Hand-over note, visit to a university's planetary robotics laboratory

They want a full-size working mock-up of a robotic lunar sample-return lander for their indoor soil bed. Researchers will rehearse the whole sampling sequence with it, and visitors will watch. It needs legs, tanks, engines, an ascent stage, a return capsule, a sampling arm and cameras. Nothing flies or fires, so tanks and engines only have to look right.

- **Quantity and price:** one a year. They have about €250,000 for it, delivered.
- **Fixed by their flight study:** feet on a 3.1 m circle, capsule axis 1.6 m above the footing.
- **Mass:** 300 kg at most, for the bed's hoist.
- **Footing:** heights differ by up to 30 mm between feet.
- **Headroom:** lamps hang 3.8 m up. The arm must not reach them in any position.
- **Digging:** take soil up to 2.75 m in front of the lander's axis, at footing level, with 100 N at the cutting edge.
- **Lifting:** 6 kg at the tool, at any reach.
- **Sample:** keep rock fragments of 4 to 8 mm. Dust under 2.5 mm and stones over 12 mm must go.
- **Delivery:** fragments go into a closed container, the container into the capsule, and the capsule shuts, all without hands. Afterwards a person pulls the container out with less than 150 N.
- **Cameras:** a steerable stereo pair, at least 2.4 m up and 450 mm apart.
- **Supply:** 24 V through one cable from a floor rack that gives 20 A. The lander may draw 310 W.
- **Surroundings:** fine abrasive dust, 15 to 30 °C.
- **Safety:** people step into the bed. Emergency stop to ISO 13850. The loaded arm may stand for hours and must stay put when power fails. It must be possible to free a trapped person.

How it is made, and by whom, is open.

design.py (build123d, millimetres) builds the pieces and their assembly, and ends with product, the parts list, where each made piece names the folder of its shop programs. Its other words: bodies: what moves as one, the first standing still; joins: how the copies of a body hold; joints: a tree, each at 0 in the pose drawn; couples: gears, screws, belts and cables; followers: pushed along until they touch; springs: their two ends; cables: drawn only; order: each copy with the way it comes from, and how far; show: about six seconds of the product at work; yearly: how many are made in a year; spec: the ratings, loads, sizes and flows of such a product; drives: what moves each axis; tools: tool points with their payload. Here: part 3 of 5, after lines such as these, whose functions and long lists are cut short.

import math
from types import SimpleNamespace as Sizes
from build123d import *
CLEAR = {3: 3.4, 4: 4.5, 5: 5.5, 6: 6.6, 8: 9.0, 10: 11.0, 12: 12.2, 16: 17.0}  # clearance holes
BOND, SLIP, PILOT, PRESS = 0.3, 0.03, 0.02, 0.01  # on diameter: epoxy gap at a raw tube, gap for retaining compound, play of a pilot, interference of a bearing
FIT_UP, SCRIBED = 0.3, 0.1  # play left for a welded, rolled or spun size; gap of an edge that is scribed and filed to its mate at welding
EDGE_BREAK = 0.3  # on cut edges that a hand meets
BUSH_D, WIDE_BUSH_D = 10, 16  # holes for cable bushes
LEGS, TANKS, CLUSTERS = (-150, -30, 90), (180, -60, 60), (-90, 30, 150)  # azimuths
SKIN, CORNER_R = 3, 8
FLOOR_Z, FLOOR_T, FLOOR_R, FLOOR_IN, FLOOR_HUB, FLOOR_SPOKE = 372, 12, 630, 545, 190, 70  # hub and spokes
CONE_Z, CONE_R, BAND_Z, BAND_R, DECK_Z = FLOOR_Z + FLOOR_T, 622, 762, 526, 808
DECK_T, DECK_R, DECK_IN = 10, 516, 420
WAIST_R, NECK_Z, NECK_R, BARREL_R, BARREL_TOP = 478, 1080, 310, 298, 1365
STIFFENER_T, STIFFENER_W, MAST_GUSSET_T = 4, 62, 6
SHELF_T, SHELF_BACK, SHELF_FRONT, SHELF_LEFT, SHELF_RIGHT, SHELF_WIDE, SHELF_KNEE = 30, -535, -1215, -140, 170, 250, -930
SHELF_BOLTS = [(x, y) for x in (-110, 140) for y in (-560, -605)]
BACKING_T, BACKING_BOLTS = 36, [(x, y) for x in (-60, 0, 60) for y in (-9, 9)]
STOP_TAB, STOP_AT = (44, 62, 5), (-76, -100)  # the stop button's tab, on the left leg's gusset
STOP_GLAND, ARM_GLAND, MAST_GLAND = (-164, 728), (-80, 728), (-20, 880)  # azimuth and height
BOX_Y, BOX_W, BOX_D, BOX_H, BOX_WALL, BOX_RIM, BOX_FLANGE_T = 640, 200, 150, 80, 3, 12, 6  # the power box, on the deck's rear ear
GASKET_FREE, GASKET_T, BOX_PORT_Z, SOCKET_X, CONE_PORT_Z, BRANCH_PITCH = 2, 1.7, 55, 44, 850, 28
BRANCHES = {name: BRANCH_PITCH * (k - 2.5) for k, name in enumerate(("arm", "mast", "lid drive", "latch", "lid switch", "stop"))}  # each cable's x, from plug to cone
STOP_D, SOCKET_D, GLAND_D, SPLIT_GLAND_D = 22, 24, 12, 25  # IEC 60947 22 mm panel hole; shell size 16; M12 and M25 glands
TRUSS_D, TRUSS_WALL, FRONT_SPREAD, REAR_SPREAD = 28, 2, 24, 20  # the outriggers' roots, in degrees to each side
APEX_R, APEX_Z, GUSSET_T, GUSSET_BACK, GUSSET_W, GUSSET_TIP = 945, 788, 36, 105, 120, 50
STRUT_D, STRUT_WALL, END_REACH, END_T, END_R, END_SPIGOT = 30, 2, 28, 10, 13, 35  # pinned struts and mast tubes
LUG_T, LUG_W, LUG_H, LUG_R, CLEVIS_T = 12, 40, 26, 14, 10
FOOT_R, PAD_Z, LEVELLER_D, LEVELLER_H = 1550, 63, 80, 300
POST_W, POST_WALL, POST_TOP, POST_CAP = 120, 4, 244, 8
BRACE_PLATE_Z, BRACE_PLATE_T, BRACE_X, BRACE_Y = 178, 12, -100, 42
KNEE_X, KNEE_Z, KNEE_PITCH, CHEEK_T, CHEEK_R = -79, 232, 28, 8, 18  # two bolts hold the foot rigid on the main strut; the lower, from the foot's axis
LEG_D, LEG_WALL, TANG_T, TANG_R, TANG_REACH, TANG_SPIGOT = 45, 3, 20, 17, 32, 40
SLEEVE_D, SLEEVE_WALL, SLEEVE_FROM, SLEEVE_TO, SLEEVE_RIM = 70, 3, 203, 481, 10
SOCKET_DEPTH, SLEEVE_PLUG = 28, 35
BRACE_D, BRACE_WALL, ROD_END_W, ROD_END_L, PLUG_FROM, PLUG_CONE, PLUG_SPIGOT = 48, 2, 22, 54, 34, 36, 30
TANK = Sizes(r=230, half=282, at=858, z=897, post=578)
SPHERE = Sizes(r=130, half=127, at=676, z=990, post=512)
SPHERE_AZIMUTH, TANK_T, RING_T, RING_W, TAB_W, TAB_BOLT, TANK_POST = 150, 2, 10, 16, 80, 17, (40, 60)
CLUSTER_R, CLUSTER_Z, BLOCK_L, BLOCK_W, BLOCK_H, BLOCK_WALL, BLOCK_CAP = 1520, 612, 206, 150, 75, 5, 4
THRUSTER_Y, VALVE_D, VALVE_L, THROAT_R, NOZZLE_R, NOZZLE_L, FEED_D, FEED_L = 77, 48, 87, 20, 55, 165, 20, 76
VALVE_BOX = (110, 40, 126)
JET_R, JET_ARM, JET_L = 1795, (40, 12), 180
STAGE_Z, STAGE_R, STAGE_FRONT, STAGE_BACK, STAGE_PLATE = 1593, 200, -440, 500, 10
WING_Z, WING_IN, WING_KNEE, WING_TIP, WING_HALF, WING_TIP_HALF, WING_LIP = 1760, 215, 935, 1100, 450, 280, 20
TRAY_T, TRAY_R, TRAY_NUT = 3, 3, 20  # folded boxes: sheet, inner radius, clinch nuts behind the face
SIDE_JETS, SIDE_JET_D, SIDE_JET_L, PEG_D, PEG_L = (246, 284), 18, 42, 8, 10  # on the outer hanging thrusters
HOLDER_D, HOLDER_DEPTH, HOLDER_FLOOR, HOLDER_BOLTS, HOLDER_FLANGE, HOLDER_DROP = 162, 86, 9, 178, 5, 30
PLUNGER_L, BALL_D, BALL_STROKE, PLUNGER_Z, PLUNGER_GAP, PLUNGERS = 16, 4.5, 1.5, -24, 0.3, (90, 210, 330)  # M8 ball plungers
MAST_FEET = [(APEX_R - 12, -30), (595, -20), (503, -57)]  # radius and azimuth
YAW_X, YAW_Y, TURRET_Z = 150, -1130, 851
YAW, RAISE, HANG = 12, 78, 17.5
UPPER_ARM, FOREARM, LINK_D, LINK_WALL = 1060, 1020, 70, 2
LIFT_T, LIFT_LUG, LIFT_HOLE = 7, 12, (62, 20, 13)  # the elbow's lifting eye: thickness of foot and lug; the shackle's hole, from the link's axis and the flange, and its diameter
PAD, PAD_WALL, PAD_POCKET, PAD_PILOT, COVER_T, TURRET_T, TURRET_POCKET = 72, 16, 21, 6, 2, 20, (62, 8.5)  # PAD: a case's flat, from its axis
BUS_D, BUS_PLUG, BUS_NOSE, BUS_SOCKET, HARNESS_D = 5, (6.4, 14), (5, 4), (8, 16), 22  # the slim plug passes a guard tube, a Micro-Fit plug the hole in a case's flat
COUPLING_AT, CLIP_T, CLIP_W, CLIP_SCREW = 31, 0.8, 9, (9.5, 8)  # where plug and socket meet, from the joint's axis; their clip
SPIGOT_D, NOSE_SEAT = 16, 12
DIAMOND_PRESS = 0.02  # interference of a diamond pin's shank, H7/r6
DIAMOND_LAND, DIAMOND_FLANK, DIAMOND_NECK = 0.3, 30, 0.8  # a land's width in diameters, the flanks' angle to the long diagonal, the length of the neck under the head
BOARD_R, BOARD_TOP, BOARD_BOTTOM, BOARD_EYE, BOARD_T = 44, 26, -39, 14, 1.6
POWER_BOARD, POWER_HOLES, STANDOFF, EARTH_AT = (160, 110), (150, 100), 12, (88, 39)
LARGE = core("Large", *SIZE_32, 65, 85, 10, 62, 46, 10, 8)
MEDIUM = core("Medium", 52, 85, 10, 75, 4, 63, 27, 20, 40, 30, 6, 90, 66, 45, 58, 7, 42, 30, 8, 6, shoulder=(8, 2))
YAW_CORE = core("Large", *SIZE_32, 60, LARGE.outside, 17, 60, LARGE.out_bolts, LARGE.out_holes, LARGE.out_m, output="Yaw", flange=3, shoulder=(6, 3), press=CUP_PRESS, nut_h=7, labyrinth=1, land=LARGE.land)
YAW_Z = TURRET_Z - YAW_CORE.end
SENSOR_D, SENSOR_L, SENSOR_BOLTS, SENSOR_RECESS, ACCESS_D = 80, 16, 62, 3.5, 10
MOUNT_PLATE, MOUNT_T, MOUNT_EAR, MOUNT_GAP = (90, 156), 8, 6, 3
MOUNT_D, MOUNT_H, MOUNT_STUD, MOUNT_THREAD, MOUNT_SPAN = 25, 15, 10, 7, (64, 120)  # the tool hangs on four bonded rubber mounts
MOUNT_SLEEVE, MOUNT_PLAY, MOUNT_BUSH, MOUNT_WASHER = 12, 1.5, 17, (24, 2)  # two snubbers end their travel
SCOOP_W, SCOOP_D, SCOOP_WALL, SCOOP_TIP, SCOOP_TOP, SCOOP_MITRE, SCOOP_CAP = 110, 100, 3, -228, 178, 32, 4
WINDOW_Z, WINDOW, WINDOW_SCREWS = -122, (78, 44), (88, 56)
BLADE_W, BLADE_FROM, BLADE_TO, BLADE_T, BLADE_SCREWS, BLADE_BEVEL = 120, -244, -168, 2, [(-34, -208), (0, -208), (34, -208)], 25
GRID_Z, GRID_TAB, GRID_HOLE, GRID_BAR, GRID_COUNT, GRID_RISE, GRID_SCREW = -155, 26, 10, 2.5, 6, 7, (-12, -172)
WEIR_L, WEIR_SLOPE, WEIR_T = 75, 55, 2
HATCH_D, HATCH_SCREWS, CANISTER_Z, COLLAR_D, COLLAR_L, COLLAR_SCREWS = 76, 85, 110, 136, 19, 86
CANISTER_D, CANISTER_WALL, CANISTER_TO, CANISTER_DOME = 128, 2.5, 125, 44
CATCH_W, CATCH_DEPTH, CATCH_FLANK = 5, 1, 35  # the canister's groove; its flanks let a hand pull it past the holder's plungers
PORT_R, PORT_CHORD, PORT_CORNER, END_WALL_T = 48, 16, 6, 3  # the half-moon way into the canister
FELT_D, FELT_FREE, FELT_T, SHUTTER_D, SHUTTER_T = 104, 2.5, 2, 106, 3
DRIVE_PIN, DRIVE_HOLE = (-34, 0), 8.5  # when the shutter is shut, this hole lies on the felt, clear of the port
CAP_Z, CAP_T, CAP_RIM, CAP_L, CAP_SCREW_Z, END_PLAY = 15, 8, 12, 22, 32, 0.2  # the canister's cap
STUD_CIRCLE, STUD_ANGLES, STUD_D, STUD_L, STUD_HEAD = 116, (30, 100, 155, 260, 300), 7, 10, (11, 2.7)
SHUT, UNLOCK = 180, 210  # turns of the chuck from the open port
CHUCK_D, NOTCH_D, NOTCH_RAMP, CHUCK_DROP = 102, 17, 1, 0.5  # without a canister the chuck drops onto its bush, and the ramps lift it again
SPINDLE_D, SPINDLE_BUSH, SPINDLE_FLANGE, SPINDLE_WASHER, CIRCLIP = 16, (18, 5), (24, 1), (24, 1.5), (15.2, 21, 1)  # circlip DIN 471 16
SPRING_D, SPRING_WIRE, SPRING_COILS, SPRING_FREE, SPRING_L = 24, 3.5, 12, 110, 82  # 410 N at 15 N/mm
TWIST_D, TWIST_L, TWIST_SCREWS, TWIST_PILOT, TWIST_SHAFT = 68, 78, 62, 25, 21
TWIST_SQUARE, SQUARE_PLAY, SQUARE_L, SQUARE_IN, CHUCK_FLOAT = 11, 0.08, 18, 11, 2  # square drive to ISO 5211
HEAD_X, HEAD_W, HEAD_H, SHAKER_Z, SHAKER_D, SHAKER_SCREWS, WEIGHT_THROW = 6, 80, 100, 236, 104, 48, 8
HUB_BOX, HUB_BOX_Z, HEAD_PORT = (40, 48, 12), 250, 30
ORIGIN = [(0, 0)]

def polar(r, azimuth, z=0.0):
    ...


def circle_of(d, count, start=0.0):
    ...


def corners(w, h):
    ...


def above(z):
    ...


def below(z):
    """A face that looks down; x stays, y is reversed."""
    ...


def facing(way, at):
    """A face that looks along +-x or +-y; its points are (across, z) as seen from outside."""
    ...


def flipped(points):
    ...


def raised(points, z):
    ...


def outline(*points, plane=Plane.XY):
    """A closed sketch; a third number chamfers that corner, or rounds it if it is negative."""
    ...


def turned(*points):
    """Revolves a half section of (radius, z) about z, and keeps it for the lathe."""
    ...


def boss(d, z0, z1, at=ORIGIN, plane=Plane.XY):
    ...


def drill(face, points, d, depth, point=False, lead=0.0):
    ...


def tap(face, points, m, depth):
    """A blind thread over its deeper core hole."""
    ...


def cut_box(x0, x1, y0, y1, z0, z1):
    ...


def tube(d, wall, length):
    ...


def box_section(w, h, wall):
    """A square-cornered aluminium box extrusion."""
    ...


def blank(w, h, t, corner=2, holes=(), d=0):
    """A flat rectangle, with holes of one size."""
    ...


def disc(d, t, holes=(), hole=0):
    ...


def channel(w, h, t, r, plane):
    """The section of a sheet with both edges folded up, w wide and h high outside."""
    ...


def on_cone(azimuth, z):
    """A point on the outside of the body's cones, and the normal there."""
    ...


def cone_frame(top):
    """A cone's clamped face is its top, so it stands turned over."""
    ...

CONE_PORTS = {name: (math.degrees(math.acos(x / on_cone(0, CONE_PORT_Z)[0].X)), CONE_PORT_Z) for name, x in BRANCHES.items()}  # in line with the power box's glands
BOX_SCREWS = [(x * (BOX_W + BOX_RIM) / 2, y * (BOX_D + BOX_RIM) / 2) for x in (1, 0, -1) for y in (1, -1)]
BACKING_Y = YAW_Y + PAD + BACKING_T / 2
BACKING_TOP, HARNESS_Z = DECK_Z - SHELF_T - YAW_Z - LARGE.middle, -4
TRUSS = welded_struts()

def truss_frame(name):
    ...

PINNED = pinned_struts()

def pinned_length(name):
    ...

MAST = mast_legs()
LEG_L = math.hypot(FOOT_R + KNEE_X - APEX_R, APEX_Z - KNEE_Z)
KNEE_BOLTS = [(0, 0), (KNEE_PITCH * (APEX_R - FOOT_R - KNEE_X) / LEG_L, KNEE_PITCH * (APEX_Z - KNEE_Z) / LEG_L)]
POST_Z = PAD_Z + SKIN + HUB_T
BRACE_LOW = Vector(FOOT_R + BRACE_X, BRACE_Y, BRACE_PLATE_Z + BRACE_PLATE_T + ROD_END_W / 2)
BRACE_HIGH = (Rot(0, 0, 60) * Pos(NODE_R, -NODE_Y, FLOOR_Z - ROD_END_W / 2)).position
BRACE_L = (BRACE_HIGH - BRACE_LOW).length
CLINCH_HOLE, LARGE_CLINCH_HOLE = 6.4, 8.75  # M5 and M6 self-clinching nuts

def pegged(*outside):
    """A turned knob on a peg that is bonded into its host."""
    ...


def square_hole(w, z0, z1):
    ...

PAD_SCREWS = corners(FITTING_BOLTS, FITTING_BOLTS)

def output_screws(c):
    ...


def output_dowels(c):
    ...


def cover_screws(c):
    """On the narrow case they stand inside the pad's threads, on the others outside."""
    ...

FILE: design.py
def make_lifting_eye():
    """Two of the elbow fitting's screws hold it; z = 0 lies on the flange, and x points to the arm's upper side."""
    x, z, d = LIFT_HOLE
    with BuildPart() as part:
        with BuildSketch():
            add(outline((16, -46), (44, -46, -10), (60, -24, -10), (60, 24, -10), (44, 46, -10), (16, 46)))
            Circle(LINK_D / 2 + 5, mode=Mode.SUBTRACT)
        extrude(amount=LIFT_T)
        extrude(outline((42, 0), (80, 0, -14), (80, 38, -14), (42, 38, -6), plane=Plane.XZ), amount=LIFT_LUG / 2, both=True)
        drill(above(LIFT_T), PAD_SCREWS[:2], CLEAR[6], LIFT_T)
        drill(facing((0, -1, 0), LIFT_LUG / 2), [(x, z)], d, LIFT_LUG)
    return part.part


FORK_T, FORK_PINS, FORK_PIN_D, FORK_PIN_L = 12, [(48, 84), (-48, 84)], 12, 26


def make_stow_fork():
    x, y = cover_screws(LARGE)[0]
    side = [(x + 8, y - 30, -8), (x + 8, y + 32, -5), (x - 8, y + 32, -5), (x - 10, y - 6, -8)]
    with BuildPart() as part:
        extrude(outline(*side, *[(-u, v, *rest) for u, v, *rest in side[::-1]]), amount=FORK_T)
        drill(above(FORK_T), cover_screws(LARGE)[:2], CLEAR[3], FORK_T)
        drill(above(FORK_T), FORK_PINS, PEG_D, FORK_T)
    return part.part


def make_stow_pin():
    return pegged((FORK_PIN_D / 2, 0), (FORK_PIN_D / 2, FORK_PIN_L, 1.5))


# ---------------------------------------------------------------- tool
FRONT, BACK = facing((0, -1, 0), SCOOP_D / 2), facing((0, 1, 0), SCOOP_D / 2)
RIGHT, LEFT = facing((1, 0, 0), SCOOP_W / 2), facing((-1, 0, 0), SCOOP_W / 2)
SCOOP_MOUTH = SCOOP_TIP + SCOOP_D / 2 * math.tan(math.radians(SCOOP_MITRE))
HEAD_Z = SCOOP_TOP + SCOOP_CAP
SENSOR_SCREWS, MOUNTS, SNUBBERS = circle_of(SENSOR_BOLTS, 6), corners(*MOUNT_SPAN), circle_of(MOUNT_SPAN[1], 2, 90)
SNUBBER_L = MOUNT_GAP + MOUNT_T + MOUNT_PLAY


def make_force_sensor():
    with BuildPart() as part:
        turned((0, 0), (SENSOR_D / 2, 0, 0.5), (SENSOR_D / 2, SENSOR_L, 0.5), (0, SENSOR_L))
        drill(below(0), ORIGIN, SPIGOT_D, SENSOR_RECESS, lead=0.5)
        drill(below(SENSOR_RECESS), ORIGIN, BUS_NOSE[0], BUS_NOSE[1] + 0.2)  # the bus's socket
        drill(above(SENSOR_L), output_screws(MEDIUM), CLEAR[6], SENSOR_L)
        drill(above(SENSOR_L), output_screws(MEDIUM), 10.6, SENSOR_L - 7)
        drill(below(0), flipped(output_dowels(MEDIUM)), MEDIUM.out_m, MEDIUM.out_m + 1)
        drill(above(SENSOR_L), SENSOR_SCREWS, 5, 10)
    return part.part


def make_mount_plate():
    """The mounts work in shear: the tool swings on them at about 28 Hz, so a tenth of the shaker's force at 100 Hz reaches the sensor and the wrist.
    Digging closes the snubbers' play, and their bushes take the load. z = 0 faces the scoop."""
    ear, room = MOUNT_H - MOUNT_GAP, MOUNT_D + 2 * MOUNT_PLAY + 2
    top = ear + MOUNT_EAR
    with BuildPart() as part:
        add(blank(*MOUNT_PLATE, top, 12, MOUNTS, CLEAR[6]))
        with BuildSketch():
            with GridLocations(MOUNT_SPAN[0] + room, MOUNT_SPAN[1] + room, 2, 2):
                RectangleRounded(2 * room, 2 * room, room / 2)
        extrude(amount=ear, mode=Mode.SUBTRACT)
        drill(above(top), ORIGIN, SENSOR_D + 2, top - MOUNT_T)
        drill(above(top), SNUBBERS, MOUNT_WASHER[0] + 2 * MOUNT_PLAY + 1, top - MOUNT_T)
        drill(below(0), SNUBBERS, MOUNT_BUSH, MOUNT_T, lead=0.5)
        drill(below(0), SENSOR_SCREWS, CLEAR[5], MOUNT_T)
        drill(below(0), SENSOR_SCREWS, 9.5, 5)
    return part.part


def make_mount_rubber():
    """z = 0 lies on the scoop."""
    with BuildPart() as part:
        turned((0, -MOUNT_STUD), (3, -MOUNT_STUD, 0.6), (3, 0), (MOUNT_D / 2, 0), (MOUNT_D / 2, MOUNT_H), (0, MOUNT_H))
        drill(above(MOUNT_H), ORIGIN, 6, MOUNT_THREAD)
    return part.part

def half_moon(face, depth):
    """The half-moon way for the sample, on the blade's side of the canister's axis: three times as wide as the largest stone."""
    with BuildSketch(face) as sketch:
        Circle(PORT_R)
        with Locations((0, PORT_R - PORT_CHORD)):
            Rectangle(3 * PORT_R, 2 * PORT_R, mode=Mode.SUBTRACT)
        fillet(sketch.vertices().group_by(Axis.Y)[-1], PORT_CORNER)
    extrude(sketch.sketch, amount=-depth, mode=Mode.SUBTRACT)


def make_scoop():
    """A chute. Shaken with its mouth 15 degrees up, the soil passes the coarse grid into a pocket whose whole floor is the fine screen, and sheds its dust there;
    with the mouth 15 degrees down, what the grid kept out falls off the blade. Only upright do the stones pass the weir to the end wall, and at 45 degrees the opened port."""
    with BuildPart() as part:
        extrude(above(SCOOP_TIP - 1) * box_section(SCOOP_W, SCOOP_D, SCOOP_WALL), amount=SCOOP_TOP - SCOOP_TIP + 1)
        split(bisect_by=Plane((0, 0, SCOOP_MOUTH), z_dir=(0, -math.tan(math.radians(SCOOP_MITRE)), 1)))
        chamfer(part.faces().sort_by(Axis.Z)[0].edges(), EDGE_BREAK)
        with BuildSketch(FRONT):
            with Locations((0, WINDOW_Z)):
                RectangleRounded(*WINDOW, 6)
        extrude(amount=-SCOOP_WALL, mode=Mode.SUBTRACT)
        half_moon(FRONT.shift_origin((0, -SCOOP_D / 2, CANISTER_Z)), SCOOP_WALL)
        for face, points, d in ((FRONT, [(0, CANISTER_Z)], SPINDLE_BUSH[0]), (FRONT, raised(corners(COLLAR_SCREWS, COLLAR_SCREWS), CANISTER_Z), 3), (FRONT, raised(corners(*WINDOW_SCREWS), WINDOW_Z), 3), (FRONT, BLADE_SCREWS, CLEAR[5]),
                                (BACK, [(0, CANISTER_Z)], TWIST_PILOT), (BACK, raised(corners(TWIST_SCREWS, TWIST_SCREWS), CANISTER_Z), 3),
                                (RIGHT, SENSOR_SCREWS, ACCESS_D), (RIGHT, MOUNTS + SNUBBERS, LARGE_CLINCH_HOLE), (RIGHT, [GRID_SCREW], CLEAR[5]),
                                (LEFT, ORIGIN, HATCH_D), (LEFT, circle_of(HATCH_SCREWS, 3, 90), 3), (LEFT, [(-GRID_SCREW[0], GRID_SCREW[1])], CLEAR[5])):
            drill(face, points, d, SCOOP_WALL)
    return part.part


def make_end_wall():
    """Ends the chute at the port's straight edge; the spindle, its bearing and its spring lie behind it, out of the soil. Its weld lies on the chute's side."""
    return blank(SCOOP_W - 2 * SCOOP_WALL - 2 * SCRIBED, SCOOP_D - 2 * SCOOP_WALL - 2 * SCRIBED, END_WALL_T, 0.5)


CHUTE_HALF, WEIR_Z = SCOOP_D / 2 - SCOOP_WALL - SCRIBED, WINDOW_Z + WINDOW[1] / 2


def make_sieve_weir():
    """Rises from the window's rear edge, too steep for soil to lie on; it and both cheeks are welded tight to the floor through the window."""
    return blank(WINDOW[0], WEIR_L, WEIR_T, 0.5)


def make_sieve_cheek():
    """Stands on the window's side edge, from grid to weir; x is the tool's y, and y its z."""
    crest, lap = polar(WEIR_L, 90 - WEIR_SLOPE), 6
    with BuildPart() as part:
        extrude(outline((-CHUTE_HALF, GRID_Z + SCRIBED), (CHUTE_HALF, GRID_Z + SCRIBED), (CHUTE_HALF, WEIR_Z + crest.Y + lap), (crest.X - CHUTE_HALF, WEIR_Z + crest.Y + lap), (-CHUTE_HALF, WEIR_Z + lap)), amount=WEIR_T)
    return part.part


def make_scoop_cap():
    return blank(SCOOP_W, SCOOP_D, SCOOP_CAP)


def make_scoop_hatch():
    return disc(HATCH_SCREWS + 9, COVER_T, circle_of(HATCH_SCREWS, 3, 90), CLEAR[3])


def make_blade():
    with BuildPart() as part:
        extrude(outline((-BLADE_W / 2, BLADE_FROM), (BLADE_W / 2, BLADE_FROM), (BLADE_W / 2 - 4, BLADE_TO, -4), (4 - BLADE_W / 2, BLADE_TO, -4)), amount=BLADE_T)
        extrude(outline((BLADE_FROM, 0.3), (BLADE_FROM + BLADE_T / math.tan(math.radians(BLADE_BEVEL)), BLADE_T + 0.3), (BLADE_FROM, BLADE_T + 0.3), plane=Plane.YZ), amount=BLADE_W, both=True, mode=Mode.SUBTRACT)
        drill(above(BLADE_T), BLADE_SCREWS, CLEAR[5], BLADE_T)
    return part.part


def make_fine_screen():
    """Slots of 3 mm shed the dust."""
    with BuildPart() as part:
        add(blank(WINDOW_SCREWS[0] + 10, WINDOW_SCREWS[1] + 10, 1, 4, corners(*WINDOW_SCREWS), CLEAR[3]))
        with BuildSketch():
            with GridLocations(5, 21, 15, 2):
                SlotOverall(19, 3, rotation=90)
        extrude(amount=1, mode=Mode.SUBTRACT)
    return part.part


def make_screen_frame():
    with BuildPart() as part:
        add(blank(WINDOW_SCREWS[0] + 10, WINDOW_SCREWS[1] + 10, 3, 4, corners(*WINDOW_SCREWS), CLEAR[3]))
        with BuildSketch():
            RectangleRounded(*WINDOW, 6)
        extrude(amount=3, mode=Mode.SUBTRACT)
    return part.part


GRID_W, GRID_D = SCOOP_W - 2 * SCOOP_WALL - 2 * FIT_UP, SCOOP_D - 2 * SCOOP_WALL - 1


def make_coarse_grid():
    """Keeps out stones that could bridge the port. Its holes open only between the cheeks, over a sill that keeps the sample in."""
    with BuildPart() as part:
        extrude(channel(GRID_W, GRID_TAB, 2, 2, Plane.XZ), amount=GRID_D / 2, both=True)
        with BuildSketch():
            with Locations((0, -GRID_RISE)), GridLocations(GRID_HOLE + GRID_BAR, GRID_HOLE + GRID_BAR, GRID_COUNT, GRID_COUNT):
                RectangleRounded(GRID_HOLE, GRID_HOLE, 2)
        extrude(amount=2, mode=Mode.SUBTRACT)
        drill(facing((1, 0, 0), GRID_W / 2), [(-GRID_SCREW[0], GRID_Z - GRID_SCREW[1])], CLEAR[5], GRID_W)
    return part.part


STUDS = [tuple(polar(STUD_CIRCLE / 2, a))[:2] for a in STUD_ANGLES]
SHUTTER_Z = CAP_Z - FELT_T - SHUTTER_T
CHUCK_FACE, CHUCK_RIM = SHUTTER_Z - END_PLAY, CAP_Z - STUD_L
NOTCHES = [tuple(polar((STUD_CIRCLE - STUD_HEAD[0] + NOTCH_D) / 2 - FIT_UP, a - UNLOCK))[:2] for a in STUD_ANGLES]
THRUST_Z = -SCOOP_WALL - SPINDLE_FLANGE[1]
SPRING_Z = THRUST_Z - SPINDLE_WASHER[1] - SPRING_L
CIRCLIP_Z = SPRING_Z - SPINDLE_WASHER[1] - CIRCLIP[2]


def make_canister_collar():
    """Seats and centres the canister; its pockets take the studs and keep the canister from turning."""
    bore, rim, seat = STUD_CIRCLE / 2 - 3, CANISTER_D / 2 + 0.2, CAP_Z
    with BuildPart() as part:
        turned((bore, 0, 0.5), (COLLAR_D / 2, 0, 1), (COLLAR_D / 2, COLLAR_L, 1), (rim, COLLAR_L, 1), (rim, seat), (bore, seat))
        drill(above(seat), STUDS, STUD_HEAD[0] + 0.5, seat - 1.5)
        drill(above(seat), corners(COLLAR_SCREWS, COLLAR_SCREWS), CLEAR[3], seat)
        drill(above(seat), corners(COLLAR_SCREWS, COLLAR_SCREWS), 6, seat - 3)
    return part.part


def make_canister_chuck():
    """z = 0 is the scoop's front face. It shuts the scoop's port and turns the canister's shutter. Its spring draws its rim onto the studs' heads, and so the canister onto the collar,
    until its notches come to them. Its square slides in the drive, so that the scoop's depth has no part in the fit."""
    foot, spindle, body, rim, recess = -SCOOP_D - SQUARE_IN, SPINDLE_D / 2 - 0.03, CHUCK_D / 2, (STUD_CIRCLE - STUD_D) / 2 - END_PLAY, SHUTTER_Z - STUD_HEAD[1] - 0.5
    groove, groove_end, stop = CIRCLIP[0] / 2, CIRCLIP_Z + CIRCLIP[2] + 0.1, SPINDLE_BUSH[0] / 2 - 0.1
    with BuildPart() as part:
        turned((0, foot), (spindle, foot, 1.5), (spindle, CIRCLIP_Z), (groove, CIRCLIP_Z), (groove, groove_end), (spindle, groove_end), (spindle, FELT_T - CHUCK_DROP), (stop, FELT_T - CHUCK_DROP), (stop, FELT_T),
               (body, FELT_T, 0.4), (body, CHUCK_RIM), (rim, CHUCK_RIM), (rim, CHUCK_FACE), (6, CHUCK_FACE), (6, recess), (0, recess))
        with BuildSketch(above(foot)):
            Circle(SPINDLE_D)
            Rectangle(TWIST_SQUARE - SQUARE_PLAY, TWIST_SQUARE - SQUARE_PLAY, mode=Mode.SUBTRACT)
        extrude(amount=SQUARE_L, mode=Mode.SUBTRACT)
        half_moon(above(CHUCK_FACE), CHUCK_FACE - FELT_T)
        drill(below(CHUCK_RIM), flipped(NOTCHES), NOTCH_D, CHUCK_FACE - CHUCK_RIM, lead=NOTCH_RAMP)
        drill(above(CHUCK_FACE), [DRIVE_PIN], 6, CHUCK_FACE - FELT_T)
    return part.part


def make_chuck_spring():
    return tube(SPRING_D, SPRING_WIRE, SPRING_L)


def make_circlip():
    bore, d, t = CIRCLIP
    eyes = [tuple(polar(d / 2 - 1, a))[:2] for a in (18, -18)]
    with BuildPart() as part:
        boss(d - 1, 0, t)
        boss(3.7, 0, t, eyes)
        drill(above(t), ORIGIN, bore, t)
        drill(above(t), eyes, 1.7, t)
        cut_box(0, d, -1.3, 1.3, 0, t)
    return part.part


def make_spindle_bush():
    (d, length), (flange, thick) = SPINDLE_BUSH, SPINDLE_FLANGE
    with BuildPart() as part:
        turned((SPINDLE_D / 2, 0), (flange / 2, 0), (flange / 2, thick), (d / 2 + 0.03, thick), (d / 2 + 0.03, length, 0.3), (SPINDLE_D / 2, length))
    return part.part


def make_canister_shutter():
    """Half a turn shuts the canister; the squeezed felt under it seals, and keeps it where the chuck has left it."""
    with BuildPart() as part:
        boss(SHUTTER_D, 0, SHUTTER_T)
        half_moon(above(SHUTTER_T), SHUTTER_T)
        drill(above(SHUTTER_T), ORIGIN, STUD_D + 0.1, SHUTTER_T)
        drill(above(SHUTTER_T), [DRIVE_PIN], DRIVE_HOLE, SHUTTER_T)
    return part.part


def make_port_felt():
    """Drawn free. One lies between scoop and chuck, one between shutter and cap."""
    with BuildPart() as part:
        add(disc(FELT_D, FELT_FREE, ORIGIN, SPINDLE_BUSH[0] + 0.2))
        half_moon(above(FELT_FREE), FELT_FREE)
    return part.part


CAP_SCREWS = [facing(polar(1, a), CANISTER_D / 2) for a in (0, 120, 240)]


def make_canister_cap():
    r, plug, end = CANISTER_D / 2, CANISTER_D / 2 - CANISTER_WALL - 0.05, CAP_Z + CAP_L
    with BuildPart() as part:
        turned((0, CAP_Z), (r, CAP_Z, 0.4), (r, CAP_Z + CAP_RIM), (plug, CAP_Z + CAP_RIM), (plug, end, 0.6), (51, end, 0.5), (51, CAP_Z + CAP_T), (0, CAP_Z + CAP_T))
        half_moon(above(CAP_Z + CAP_T), CAP_T)
        drill(below(CAP_Z), ORIGIN, 5, CAP_T)
        tap(below(CAP_Z), flipped(STUDS), 5, 8.5)
        for face in CAP_SCREWS:
            tap(face.offset(plug - r), [(0, CAP_SCREW_Z)], 3, 7)
    return part.part


def make_canister():
    r, bore, groove, mouth = CANISTER_D / 2, CANISTER_D / 2 - CANISTER_WALL, CANISTER_TO - HOLDER_DEPTH - PLUNGER_Z, CAP_Z + CAP_RIM
    edge, floor = CATCH_W / 2, CATCH_W / 2 - CATCH_DEPTH / math.tan(math.radians(CATCH_FLANK))
    with BuildPart() as part:
        turned((0, CANISTER_TO), (0, CANISTER_TO - 7), (bore, CANISTER_TO - 7, 7 - CANISTER_DOME), (bore, mouth, 0.4), (r, mouth, 0.4),
               (r, groove - edge), (r - CATCH_DEPTH, groove - floor), (r - CATCH_DEPTH, groove + floor), (r, groove + edge), (r, CANISTER_TO, -CANISTER_DOME))
        for face in CAP_SCREWS:
            drill(face, [(0, CAP_SCREW_Z)], CLEAR[3], CANISTER_WALL + 1)
    return part.part


def make_canister_drive():
    pilot = TWIST_PILOT / 2 - 0.05
    with BuildPart() as part:
        turned((0, -TWIST_L), (TWIST_D / 2, -TWIST_L, 3), (TWIST_D / 2, 0), (pilot, 0), (pilot, 2.5), (TWIST_SHAFT / 2 + 0.2, 2.5), (TWIST_SHAFT / 2 + 0.2, -17), (0, -17))
        with BuildSketch():
            RectangleRounded(TWIST_SCREWS + 12, TWIST_SCREWS + 12, 6)
            Circle(20, mode=Mode.SUBTRACT)
        extrude(amount=-6)
        drill(above(0), corners(TWIST_SCREWS, TWIST_SCREWS), CLEAR[3], 6)
    return part.part


def make_canister_drive_shaft():
    with BuildPart() as part:
        boss(TWIST_SHAFT, -16.8, 2)
        square_hole(TWIST_SQUARE, -SQUARE_IN - CHUCK_FLOAT, 2)
    return part.part


def make_tool_head():
    left, front, z = facing((-1, 0, 0), HEAD_W / 2), facing((0, -1, 0), HEAD_W / 2), SHAKER_Z - HEAD_Z
    with BuildPart() as part:
        extrude(box_section(HEAD_W, HEAD_W, SCOOP_WALL), amount=HEAD_H)
        for face, points, d in ((left, [(0, z)], 12.1), (left, [(11, z), (-11, z)], CLEAR[3]), (left, raised(corners(SHAKER_SCREWS, SHAKER_SCREWS), z), 3),
                                (front, raised([(0, 18), (0, -18)], HUB_BOX_Z - HEAD_Z), 3), (front, [(0, HUB_BOX_Z - HEAD_Z)], 10), (facing((0, 1, 0), HEAD_W / 2), [(0, HEAD_PORT)], BUSH_D)):
            drill(face, points, d, SCOOP_WALL)
        drill(facing((0, 1, 0), HEAD_W / 2), [(22, HEAD_H - 6), (-22, HEAD_H - 6)], CLEAR[3], SCOOP_WALL)
    return part.part


def make_head_lid():
    plug = HEAD_W - 2 * SCOOP_WALL - 0.4
    with BuildPart() as part:
        with BuildSketch():
            RectangleRounded(HEAD_W, HEAD_W, 2)
        extrude(amount=4)
        with BuildSketch():
            RectangleRounded(plug, plug, 3)
            RectangleRounded(plug - 12, plug - 12, 7, mode=Mode.SUBTRACT)
        extrude(amount=-11)
        drill(facing((0, 1, 0), plug / 2), [(22, -6), (-22, -6)], 3, 6)
    return part.part


def make_shaker_motor():
    with BuildPart() as part:
        turned((0, -46), (16, -46, 1), (16, 0), (6, 0), (6, 2), (2.7, 2), (2.7, -8), (0, -8))
        drill(above(0), [(11, 0), (-11, 0)], 3, 7)
    return part.part


def make_shaker_shaft():
    with BuildPart() as part:
        boss(4.99, -7.8, 17)
        cut_box(-3, 3, 2, 3, 5, 18)
    return part.part


def make_shaker_weight():
    with BuildPart() as part:
        turned((0, 0), (15, 0, 0.5), (15, 10, 0.5), (0, 10))
        drill(above(10), [(0, WEIGHT_THROW)], 5, 10)
        drill(facing((0, 1, 0), 15), [(0, 5)], 3, 6)
    return part.part


def make_shaker_cover():
    with BuildPart() as part:
        turned((26, 0, 0.5), (SHAKER_D / 2, 0, 1), (SHAKER_D / 2, 24, -12), (0, 24), (0, 18), (26, 18))
        drill(above(24), corners(SHAKER_SCREWS, SHAKER_SCREWS), CLEAR[3], 24)
        drill(above(24), corners(SHAKER_SCREWS, SHAKER_SCREWS), 6, 8)
    return part.part


def make_tool_junction():
    with BuildPart() as part:
        add(blank(*HUB_BOX, 3, [(0, 18), (0, -18)], CLEAR[3]))
        drill(above(HUB_BOX[2]), [(0, 18), (0, -18)], 6, 4)
    return part.part


# ---------------------------------------------------------------- standard parts
HEADS = {"Cap": {3: (5.5, 3), 4: (7, 4), 5: (8.5, 5), 6: (10, 6), 8: (13, 8), 10: (16, 10), 12: (18, 12)}, "Button": {3: (5.7, 1.65), 4: (7.6, 2.2), 5: (9.5, 2.75)}}


def screw(kind, m, length):
    """ISO 4762 cap screws, ISO 7380 button heads and ISO 4026 set screws."""
    with BuildPart() as part:
        if kind == "Set":
            turned((0, 0), (0, -length), (m / 2, -length, 0.12 * m), (m / 2, 0))
        else:
            d, high = HEADS[kind][m]
            turned((0, -length), (m / 2, -length, min(0.12 * m, 0.6)), (m / 2, 0), (d / 2, 0), (d / 2, high, 0.05 * d if kind == "Cap" else -0.85 * high), (0, high))
        top = 0 if kind == "Set" else high
        with BuildSketch(above(top)):
            RegularPolygon(m * (0.4 if kind == "Cap" else 0.28), 6, major_radius=False)
        extrude(amount=-0.5 * (top or m), mode=Mode.SUBTRACT)
    return part.part


def nut(m, across, high, collar=0.0):
    with BuildPart() as part:
        with BuildSketch():
            RegularPolygon(across / 2, 6, major_radius=False)
        extrude(amount=high)
        if collar:
            boss(0.93 * across, high, high + collar)
        drill(above(high + collar), ORIGIN, m, high + collar)
    return part.part


def dowel(d, length):
    with BuildPart() as part:
        turned((0, 0), (d / 2, 0, 0.4), (d / 2, length, 0.4), (0, length))
    return part.part


def diamond_pin(d, hole):
    """A round shank, and a head that bears only on two lands at +y and -y, so that its hole may lie a little off along x."""
    shank, head, land, slope = (d + DIAMOND_PRESS) / 2, (hole - PILOT) / 2, DIAMOND_LAND * hole / 2, math.tan(math.radians(DIAMOND_FLANK))
    waist, neck = land + math.sqrt(head ** 2 - land ** 2) * slope, 0.35 * hole
    with BuildPart() as part:
        turned((0, 0), (shank, 0, 0.4), (shank, d), (neck, d), (neck, d + DIAMOND_NECK), (head, d + DIAMOND_NECK), (head, 2 * d, 0.6), (0, 2 * d))
        with BuildSketch(above(d)):
            Circle(d)
            Polygon((waist, 0), (0, waist / slope), (-waist, 0), (0, -waist / slope), align=None, mode=Mode.SUBTRACT)
        extrude(amount=d, mode=Mode.SUBTRACT)
    return part.part


def shoulder_screw(length):
    """DIN 923 M5; z = 0 is the shoulder's foot."""
    head, high = STUD_HEAD
    with BuildPart() as part:
        turned((0, -7), (2.5, -7, 0.4), (2.5, 0), (STUD_D / 2, 0), (STUD_D / 2, length), (head / 2, length), (head / 2, length + high, 0.4), (0, length + high))
        cut_box(-0.6, 0.6, -head, head, length + high - 1.3, length + high)
    return part.part


def blanking_plug(d, length):
    r = d / 2
    with BuildPart() as part:
        turned((0, -length), (r + 0.2, -length, 0.8), (r + 0.2, 0), (r + 1.5, 0), (r + 1.5, 1.5, -0.7), (0, 1.5))
    return part.part


def clinch_nut(m, hole, d, high):
    with BuildPart() as part:
        turned((m / 2, -0.9), (hole / 2, -0.9), (hole / 2, 0), (d / 2, 0), (d / 2, high), (m / 2, high))
    return part.part


def make_cable_gland():
    with BuildPart() as part:
        turned((3.2, -8), (GLAND_D / 2, -8), (GLAND_D / 2, 0), (8.4, 0), (8.4, 22, -4), (3.2, 22))
    return part.part


def make_split_gland():
    bore = BUS_D / 2 + 0.2
    with BuildPart() as part:
        turned((9, -10), (SPLIT_GLAND_D / 2, -10, 1), (SPLIT_GLAND_D / 2, 0), (16, 0), (16, 24, -6), (bore, 24), (bore, 10), (9, 10))
    return part.part


def make_bus_plug():
    with BuildPart() as part:
        turned((0, -BUS_PLUG[1]), (BUS_PLUG[0] / 2, -BUS_PLUG[1], 0.5), (BUS_PLUG[0] / 2, 0), (BUS_NOSE[0] / 2, 0), (BUS_NOSE[0] / 2, BUS_NOSE[1], 0.4), (0, BUS_NOSE[1]))
    return part.part


def make_bus_socket():
    with BuildPart() as part:
        add(dowel(*BUS_SOCKET))
        drill(below(0), ORIGIN, BUS_NOSE[0], BUS_NOSE[1] + 0.2)
    return part.part


CLIP_H = BUS_SOCKET[0] / 2 + CLIP_T


def make_bus_clip():
    x, y = CLIP_SCREW
    side = facing((0, 1, 0), y + CLIP_W / 2)
    with BuildPart() as part:
        boss(2 * CLIP_H, -CLIP_W, 0, [(0, CLIP_H)], side)
        with Locations((0, y - CLIP_W / 2)):
            Box(x + 4, CLIP_W, 2 * CLIP_T, align=Align.MIN)
        drill(side, [(0, CLIP_H)], BUS_SOCKET[0], CLIP_W)
        drill(above(2 * CLIP_T), [CLIP_SCREW], CLEAR[3], 2 * CLIP_T)
    return part.part


def cable_bush(d):
    with BuildPart() as part:
        turned((d / 2 - 1.2, -4), (d / 2 + 0.2, -4, 0.5), (d / 2 + 0.2, 0), (d / 2 + 1.5, 0), (d / 2 + 1.5, 1.5, -0.7), (d / 2 - 1.2, 1.5, -0.7))
    return part.part


def make_stop_button():
    with BuildPart() as part:
        turned((0, -48), (STOP_D / 2, -48), (STOP_D / 2, 0), (15, 0), (15, 10), (9, 10), (9, 18), (20, 18), (20, 32, -9), (0, 32))
    return part.part


def make_tether_socket():
    with BuildPart() as part:
        turned((0, -22), (SOCKET_D / 2, -22), (SOCKET_D / 2, 0), (17, 0), (17, 3), (13, 3), (13, 18), (10.5, 18), (10.5, 5), (0, 5))
    return part.part


# ---------------------------------------------------------------- places, joins and order of assembly
PLACES, BODIES, JOINS, JOINTS, COUPLES, FOLLOWERS, SPRINGS, DRIVES, FASTENERS = {}, {"frame": []}, [], [], [], [], [], [], {}
X, Y, Z = Vector(1, 0, 0), Vector(0, 1, 0), Vector(0, 0, 1)
HERE, OVER = Location(), Rot(180, 0, 0)


def numbers(v):
    return [round(k, 4) for k in v]


def at_z(z):
    return Pos(0, 0, z)


def pointing(origin, z, x=None):
    return Plane(origin=Vector(origin), x_dir=x, z_dir=Vector(z)).location


class Bench:
    """Steps of assembly on one body, with places and ways given in one frame."""

    def __init__(self, frame=HERE, body="frame", steps=None):
        self.frame, self.body, self.steps = frame, body, [] if steps is None else steps

    def at(self, place=HERE, body=None):
        return Bench(self.frame * (place.location if isinstance(place, Plane) else place), body or self.body, self.steps)

    def aside(self, place=HERE, body=None):
        return Bench(self.at(place).frame, body or self.body)

    def point(self, *p):
        return (self.frame * Pos(*p)).position

    def way(self, v):
        return (self.point(Vector(v)) - self.frame.position).normalized()

    def copy(self, name, place=HERE, body=None):
        PLACES.setdefault(name, []).append(self.at(place).frame)
        BODIES.setdefault(body or self.body, []).append(copy := f"{name}-{len(PLACES[name])}")
        return copy

    def step(self, copies, way=None, travel=0):
        self.steps.append({"put": copies, "from": numbers(self.way(way)), "travel": travel} if self.steps else {"put": copies})
        return copies

    def put(self, name, place=HERE, way=Z, travel=40, **joins):
        copy = self.step([self.copy(name, place)], way, travel)[0]
        JOINS.extend([copy, other, kind] for kind, others in joins.items() for other in ([others] if isinstance(others, str) else others))
        return copy

    def unit(self, fixed, moving, body, place=HERE, way=Z, travel=40, turn=HERE):
        """The fixed and the moving part of a bought unit."""
        return self.step([self.copy(fixed, place), self.copy(moving, place * turn, body)], way, travel)

    def screws(self, kind, m, length, face, points=ORIGIN, singly=False):
        FASTENERS[name := f"{kind} screw M{m}x{length}"] = (kind, m, length)
        on = self.at(face)
        for batch in [[p] for p in points] if singly else [points]:
            on.step([on.copy(name, Pos(*p)) for p in batch], Z, length + 2)

    def bring(self, other, name, way=Z, travel=60):
        self.steps.append({"group": name, "steps": other.steps})
        self.step([f"@{name}"], way, travel)

    def onward(self, *moves):
        """The last step's way goes on by these moves."""
        last = self.steps[-1]
        last["path"] = [numbers(Vector(last.pop("from")) * last.pop("travel")), *(numbers(self.point(move) - self.frame.position) for move in moves)]

    def hinge(self, name, moves, at=(0, 0, 0), axis=Z, limits=None, **words):
        JOINTS.append({"name": name, "type": "hinge", "on": self.body, "moves": moves, "at": numbers(self.point(*at)), "axis": numbers(self.way(axis)), **({"range": limits} if limits else {}), **words})

    def slide(self, name, moves, limits, **words):
        self.hinge(name, moves, limits=limits, type="slide", **words)

    def drive(self, name, moves, limits, by, rated, peak, speed, brake=True, **where):
        self.hinge(name, moves, limits=limits, **where)
        DRIVES.append({"joint": name, "by": by, "rated": rated, "peak": peak, "speed": speed, "brake": brake})


def fit_plunger(bench, name, against):
    """A ball plunger with its nose on the bench's origin, screwed in from behind."""
    _, ball = bench.unit("Ball plunger", "Plunger ball", name, HERE, -Z, PLUNGER_L + 4)
    bench.slide(name, name, [-BALL_STROKE, 0])
    FOLLOWERS.append({"joint": name, "between": [ball, against], "toward": 1})


def weld_tube(bench, name, *hosts):
    _, n, _, m = TRUSS[name]
    return bench.put(name, truss_frame(name), (n + m).normalized() if len(hosts) > 1 else m, 60, weld=hosts)


def lug_frame(pin, across, up=Z):
    return pointing(pin + across * (END_T / 2), across, up.cross(across))


def strut_frames(name, k):
    """The strut's frame at its first pin, with x toward its lug, and the frames of both lugs, each square on its host."""
    p, n, q, m, side = PINNED[name][k]
    low, high = p + n * LUG_H, q + m * LUG_H
    first, second = (normal.cross(high - low).normalized() * side for normal in (n, m))
    return pointing(low, high - low, first), lug_frame(low, first, n), lug_frame(high, second if second.dot(first) > 0 else -second, m)


MAST_LUGS = {name: lug_frame(frame.origin, frame.x_dir) for name, (frame, _) in MAST.items()}


def weld_lug(bench, place, host):
    return bench.at(place).put("Lug", HERE, Y, 30, weld=host)


def weld_clevis(bench, place, host):
    for z in (FIT_UP, -END_T - FIT_UP - CLEVIS_T):
        bench.at(place).put("Clevis lug", at_z(z), Y, 30, weld=host)


def pin_strut(bench, name, way_out, k, clevis=False):
    (frame, *lugs), length = strut_frames(name, k), pinned_length(name)
    strut = bench.aside(frame)
    pipe = strut.put(name, at_z(END_REACH))
    strut.put("Strut end", HERE, -Z, END_SPIGOT + 5, glue=pipe)
    twist = strut.way(X).get_signed_angle(Plane(lugs[1]).z_dir, strut.way(Z))
    strut.put("Strut end", at_z(length + 2 * END_REACH) * Rot(0, 0, twist) * OVER, Z, END_SPIGOT + 5, glue=pipe)
    bench.at(frame).bring(strut, pipe, *((-Z, 40) if clevis else (-X, 30)))
    bench.onward(way_out)
    if clevis:  # its head goes in first, and its foot is swung down
        bench.steps[-1]["turn"] = {"at": numbers(strut.point(0, 0, length + 2 * END_REACH)), "axis": numbers(Z.cross(strut.way(Z)).normalized()), "angle": 4}
        for lug, side in zip(lugs, (HERE, Rot(0, 180, 0))):
            fork = bench.at(lug * at_z(-END_T / 2) * side)
            fork.put("Strut nut", at_z(END_T / 2 + FIT_UP + CLEVIS_T), Y, 30)
            fork.screws("Cap", 8, 50, below(-END_T / 2 - FIT_UP - CLEVIS_T))
    else:
        bolt_lugs(bench, lugs)


def bolt_lugs(bench, lugs):
    for lug in lugs:
        bench.screws("Cap", 8, 20, lug * at_z(-END_T) * OVER)


STOP_FRAME, BOX_FRAME = Rot(0, 0, LEGS[0]) * Pos(APEX_R + STOP_AT[0], STOP_AT[1], APEX_Z + GUSSET_T / 2), Pos(0, BOX_Y, DECK_Z + DECK_T)


def wall_frame(place):
    return pointing(*on_cone(*place), polar(1, place[0] - 90))


def build_body(lander):
    """The welded body; TIG with 5356 filler throughout, painted afterwards. A stiffener stands behind each strut that presses on the cone."""
    roots = [a + s * (FRONT_SPREAD if a == CLUSTERS[0] else REAR_SPREAD) for a in CLUSTERS for s in (1, -1)]
    floor = lander.put("Floor ring", at_z(FLOOR_Z))
    ribs = [lander.put("Stiffener", Rot(0, 0, a) * Pos(0, STIFFENER_T / 2, CONE_Z) * Rot(90, 0, 0), Z, 30, weld=floor) for a in (*LEGS, *CLUSTERS, *roots)]
    cone = lander.put("Lower cone", cone_frame(DECK_Z), Z, 440, weld=[floor, *ribs])
    for a in LEGS:
        leg = lander.at(Rot(0, 0, a))
        radial = weld_tube(leg, "Radial strut", cone)
        gusset = leg.put("Leg gusset", Pos(APEX_R, 0, APEX_Z), Z, 30, weld=radial)
        for hand in {LEGS[0]: ["right"], LEGS[1]: ["left"], LEGS[2]: ["left", "right"]}[a]:
            weld_tube(leg, f"Side strut {hand}", cone, gusset)
        for hand in ("left", "right"):
            weld_tube(leg, f"Deck strut {hand}", cone, gusset)
        if a == MAST_FEET[0][1]:
            weld_lug(lander, MAST_LUGS["Outer mast tube"], gusset)
        if a == LEGS[0]:
            lander.at(STOP_FRAME).put("Stop tab", at_z(-STOP_TAB[2]), Z, 30, weld=gusset)
    for a in CLUSTERS:
        outrigger = lander.at(Rot(0, 0, a))
        prop = weld_tube(outrigger, "Outrigger prop", cone)
        cluster = outrigger.aside(Pos(CLUSTER_R, 0, CLUSTER_Z + BLOCK_H / 2) * Rot(90, 0, 0))
        body, cap = ("Thruster block", "Block cap") if a == CLUSTERS[0] else ("Rear thruster block", "Rear block cap")
        block = cluster.put(body)
        cluster.put(cap, at_z(BLOCK_L / 2), Z, 20, weld=block)
        cluster.put(cap, at_z(-BLOCK_L / 2) * OVER, -Z, 20, weld=block)
        cluster.put("Valve box", Pos(0, (BLOCK_H + VALVE_BOX[1]) / 2, 0), Y, 20, weld=block)
        if a != CLUSTERS[0]:
            cluster.put("Jet arm", Pos(BLOCK_W / 2, JET_ARM_Z, 0) * Rot(-90, 0, 0), X, 20, weld=block)
        outrigger.bring(cluster, block, X, 30)
        JOINS.append([block, prop, "weld"])
        for k, hand in enumerate(("left", "right")):
            if a == CLUSTERS[0]:
                for place, host in zip(strut_frames("Front outrigger", k)[1:], (cone, block)):
                    weld_lug(lander, place, host)
            else:
                weld_tube(outrigger, f"Rear outrigger {hand}", cone, block)
    prop = lander.at(Rot(0, 0, MAST_FEET[1][1])).put("Mast gusset", Pos(0, MAST_GUSSET_T / 2, 0) * Rot(90, 0, 0), Z, 160, weld=cone)
    deck = lander.put("Middle deck", at_z(DECK_Z), Z, 60, weld=[cone, prop])
    for k in (0, 1):
        weld_clevis(lander, strut_frames("Shelf strut", k)[1], floor)
    for name in ("Rear mast tube", "Inner mast tube"):
        weld_lug(lander, MAST_LUGS[name], deck)
    for name, tank, a in [("Tank post", TANK, a) for a in TANKS] + [("Sphere post", SPHERE, SPHERE_AZIMUTH)]:
        lander.put(name, Rot(0, 0, a) * Pos(tank.post, 0, DECK_Z + DECK_T), Z, 30, weld=deck)
    waist = lander.put("Upper cone", cone_frame(NECK_Z), Z, 280, weld=deck)
    for k in (0, 1):
        weld_lug(lander, strut_frames("Wing strut", k)[1], waist)
    barrel = lander.put("Barrel", at_z(NECK_Z), Z, 30, weld=waist)
    lander.put("Top ring", at_z(BARREL_TOP), Z, 30, weld=barrel)
    box = lander.put("Power box", BOX_FRAME, Z, 30, weld=deck)
    lander.put("Box flange", BOX_FRAME * at_z(BOX_H), Z, 30, weld=box)
    return waist

def build_electrics(lander, waist):
    """Fuses, relays and plugs lie under one lid at waist height; the stop button stands on the left leg, in sight of the arm and outside its sweep."""
    box, posts = lander.at(BOX_FRAME), corners(*POWER_HOLES)
    box.screws("Cap", 5, 10, above(0), [EARTH_AT])
    box.step([box.copy("Board spacer", Pos(*p)) for p in posts], Z, 10)
    box.put("Power board", at_z(STANDOFF), Z, BOX_H + 10)
    box.screws("Cap", 3, 6, above(STANDOFF + BOARD_T), posts)
    for name, nut_name, way, x, travel in [("Tether socket", "Socket nut", Y, -SOCKET_X, 40)] + [("Cable gland", "Gland nut", -Y, x, 25) for x in BRANCHES.values()]:
        wall = box.at(facing(way, BOX_D / 2)).at(Pos(x, BOX_PORT_Z))
        wall.put(name, HERE, Z, travel)
        wall.onward(Y * 800)
        wall.put(nut_name, at_z(-BOX_WALL) * OVER, -Z, 30)
    top = box.at(at_z(BOX_H + BOX_FLANGE_T))
    top.put("Box gasket", HERE, Z, 10)
    top.put("Box lid", at_z(GASKET_T), Z, 10)
    top.screws("Cap", 4, 12, above(GASKET_T + SKIN), BOX_SCREWS)
    for place in CONE_PORTS.values():
        lander.put("Cable bush", wall_frame(place), on_cone(*place)[1], 10, press=waist)
    for place in (STOP_GLAND, ARM_GLAND, MAST_GLAND):
        point, normal = on_cone(*place)
        sag = 18 ** 2 / 6 * math.hypot(normal.X, normal.Y) / math.hypot(point.X, point.Y)
        wall = lander.at(wall_frame(place))
        wall.put("Cable gland", HERE, Z, 12)
        wall.put("Gland nut", at_z(-SKIN - sag) * OVER, -Z, 150)
    stop = lander.at(STOP_FRAME)
    stop.put("Stop button", HERE, Z, 52)
    stop.put("Stop button nut", at_z(-STOP_TAB[2]) * OVER, -Z, 50)


def build_leg(lander, a):
    leg, knee, apex = lander.at(Rot(0, 0, a)), Vector(FOOT_R + KNEE_X, 0, KNEE_Z), Vector(APEX_R, 0, APEX_Z)
    strut = leg.aside(pointing(knee, apex - knee, Y))
    socket = strut.put("Sleeve socket", at_z(SLEEVE_FROM))
    lower = strut.put("Lower leg tube", at_z(TANG_REACH + KNEE_PITCH), -Z, 40, glue=socket)
    strut.put("Foot tang", HERE, -Z, 50, glue=lower)
    sleeve = strut.put("Leg sleeve", at_z(SLEEVE_FROM + SLEEVE_RIM), Z, 45, glue=socket)
    socket = strut.put("Sleeve socket", at_z(SLEEVE_TO) * OVER, Z, 45, glue=sleeve)
    upper = strut.put("Upper leg tube", at_z(SLEEVE_TO - SOCKET_DEPTH), Z, 40, glue=socket)
    strut.put("Leg tang", at_z(LEG_L) * OVER, Z, 50, glue=upper)
    leg.bring(strut, sleeve, knee - apex, 60)
    pin_bolt(leg.at(Pos(apex)), GUSSET_TIP, 70)

    foot = leg.aside(Pos(FOOT_R, 0, 0))
    hub = foot.put("Foot hub", at_z(PAD_Z + SKIN))
    post = foot.put("Foot post", at_z(POST_Z), Z, 20, weld=hub)
    foot.put("Foot cap", at_z(POST_TOP), Z, 20, weld=post)
    plate = foot.put("Brace plate", at_z(BRACE_PLATE_Z), -X, 20, weld=post)
    fork = TANG_T / 2 + FIT_UP
    for y in (fork + CHEEK_T, -fork):
        foot.put("Foot cheek", Pos(KNEE_X, y, KNEE_Z) * Rot(90, 0, 0), Z, 110, weld=[post, plate])
    foot.put("Footpad", at_z(PAD_Z + SKIN), -Z, 40)
    leveller = foot.aside()
    stem = leveller.put("Levelling foot")
    leveller.put("Foot nut", at_z(PAD_Z) * OVER, Z, LEVELLER_H)
    foot.bring(leveller, stem, -Z, LEVELLER_H)
    foot.put("Foot nut", at_z(POST_TOP + POST_CAP), Z, 60)
    leg.bring(foot, post, X, 80)

    for s in (1, -1):
        low, high = (Vector(p.X, s * p.Y, p.Z) for p in (BRACE_LOW, BRACE_HIGH))
        aside = Z.cross(high - low).normalized()
        brace = leg.aside(pointing(low, high - low, (high - low).cross(aside)))
        pipe = brace.put("Brace tube", at_z(PLUG_FROM + PLUG_CONE))
        for end in (brace, brace.at(at_z(BRACE_L) * Rot(0, 180, 0))):
            end.put("Brace plug", at_z(PLUG_FROM), -Z, 40, glue=pipe)
            eye = end.aside()
            name = eye.put("Rod end")
            eye.put("Lock nut", at_z(PLUG_FROM - 6), Z, 30)
            end.bring(eye, name, -Z, 25)
        leg.bring(brace, pipe, aside * -s, 60)
        leg.screws("Cap", 12, 35, Pos(low + Z * (ROD_END_W / 2)))
        leg.screws("Cap", 12, 35, Pos(high - Z * (ROD_END_W / 2)) * OVER)
    for x, z in KNEE_BOLTS:
        pin_bolt(leg.at(Pos(knee + Vector(x, 0, z))), 2 * (fork + CHEEK_T), 55)


def pin_bolt(bench, grip, length):
    bench.screws("Cap", 12, length, facing(Y, grip / 2))
    bench.put("Pin nut", facing(-Y, grip / 2), -Y, 25)


def build_tank(lander, name, tank, a):
    spot = lander.at(Rot(0, 0, a) * Pos(tank.at, 0, tank.z))
    shell = spot.aside()
    girth = shell.put(f"{name} ring", at_z(-RING_T / 2))
    for side in (shell, shell.at(OVER)):
        side.put(f"{name} half", at_z(TANK_T - tank.half - RING_T / 2), -Z, 20, weld=girth)
    spot.bring(shell, girth, Z, 400)
    spot.screws("Cap", 8, 20, above(RING_T / 2), [(tank.post - tank.at, y) for y in (TAB_BOLT, -TAB_BOLT)])


JET_ARM_Z = 18


def build_thrusters(lander, a):
    cluster = lander.at(Rot(0, 0, a) * Pos(CLUSTER_R, 0, CLUSTER_Z))
    for y in (THRUSTER_Y, -THRUSTER_Y):
        cluster.put("Feed post", Pos(0, y, BLOCK_H), Z, 20)
        under = cluster.at(Pos(0, y, 0) * OVER)
        under.put("Thruster valve", HERE, Z, 20)
        under.put("Nozzle", at_z(VALVE_L + TANK_T), Z, 20)
        under.screws("Cap", 8, 180, above(VALVE_L + TANK_T))
    if a != CLUSTERS[0]:
        jet = cluster.at(Pos(JET_R - CLUSTER_R, 0, BLOCK_H / 2 + JET_ARM_Z))
        jet.put("Attitude jet", OVER, -Z, 20)
        jet.screws("Cap", 8, 25, above(JET_ARM[1]))


ARM_BASE = Pos(YAW_X, YAW_Y, YAW_Z)


def build_shelf(lander):
    shelf = lander.aside()
    plate = shelf.put("Shelf", at_z(DECK_Z - SHELF_T))
    for k in (0, 1):
        weld_clevis(shelf, strut_frames("Shelf strut", k)[2], plate)
    shelf.put("Backing plate", Pos(YAW_X, BACKING_Y + BACKING_T / 2, YAW_Z + LARGE.middle) * Rot(90, 0, 0), -Z, 20)
    shelf.screws("Cap", 8, 45, above(DECK_Z), [(YAW_X + x, BACKING_Y + y) for x, y in BACKING_BOLTS])
    case = build_core(shelf, "shoulder yaw", YAW_CORE, ARM_BASE, YAW, "turret", [-90 - YAW, 90 - YAW], "Large case", "Yaw motor", 280, 430, 2.4)
    shelf.bring(case, "yaw core", -Z, 130)
    bolt_ears(shelf.at(ARM_BASE), LARGE)
    lander.bring(shelf, "shelf", -Y, 110)
    lander.screws("Cap", 8, 25, above(DECK_Z + DECK_T), SHELF_BOLTS)
    lander.put("Split gland", pointing((YAW_X, BACKING_Y + BACKING_T / 2, YAW_Z + LARGE.middle + HARNESS_Z), Y), Y, 14)
    lander.onward(X * 400)
    close_core(lander, "shoulder yaw", "Yaw cover", "Motor cap")
    for k, s in enumerate((1, -1)):
        pin_strut(lander, "Shelf strut", (s * 2000, 0, 0), k, clevis=True)
        pin_strut(lander, "Front outrigger", (0, -1500, -300), k)


def forward(y, z=STAGE_Z, x=0):
    return Pos(x, y, z) * Rot(90, 0, 0)


def hang_box(lander, name, box, side, back=None):
    top = Vector(side * abs(box.x), box.y, WING_Z - SKIN)
    shell = lander.aside(pointing(top - Z * (box.h / 2), Y, -X))
    pan = shell.put(name)
    for x in (box.nut, -box.nut):
        shell.put("Clinch nut", pointing((x, box.h / 2 - TRAY_T, TRAY_NUT), -Y), -Y, 6, press=pan)
    if back:
        shell.put(back, at_z(box.d), Z, 20, weld=pan)
    lander.bring(shell, pan, -Z, 30)
    lander.screws("Button", 5, 10, above(WING_Z), [(top.X + x, box.y + TRAY_NUT) for x in (box.nut, -box.nut)])
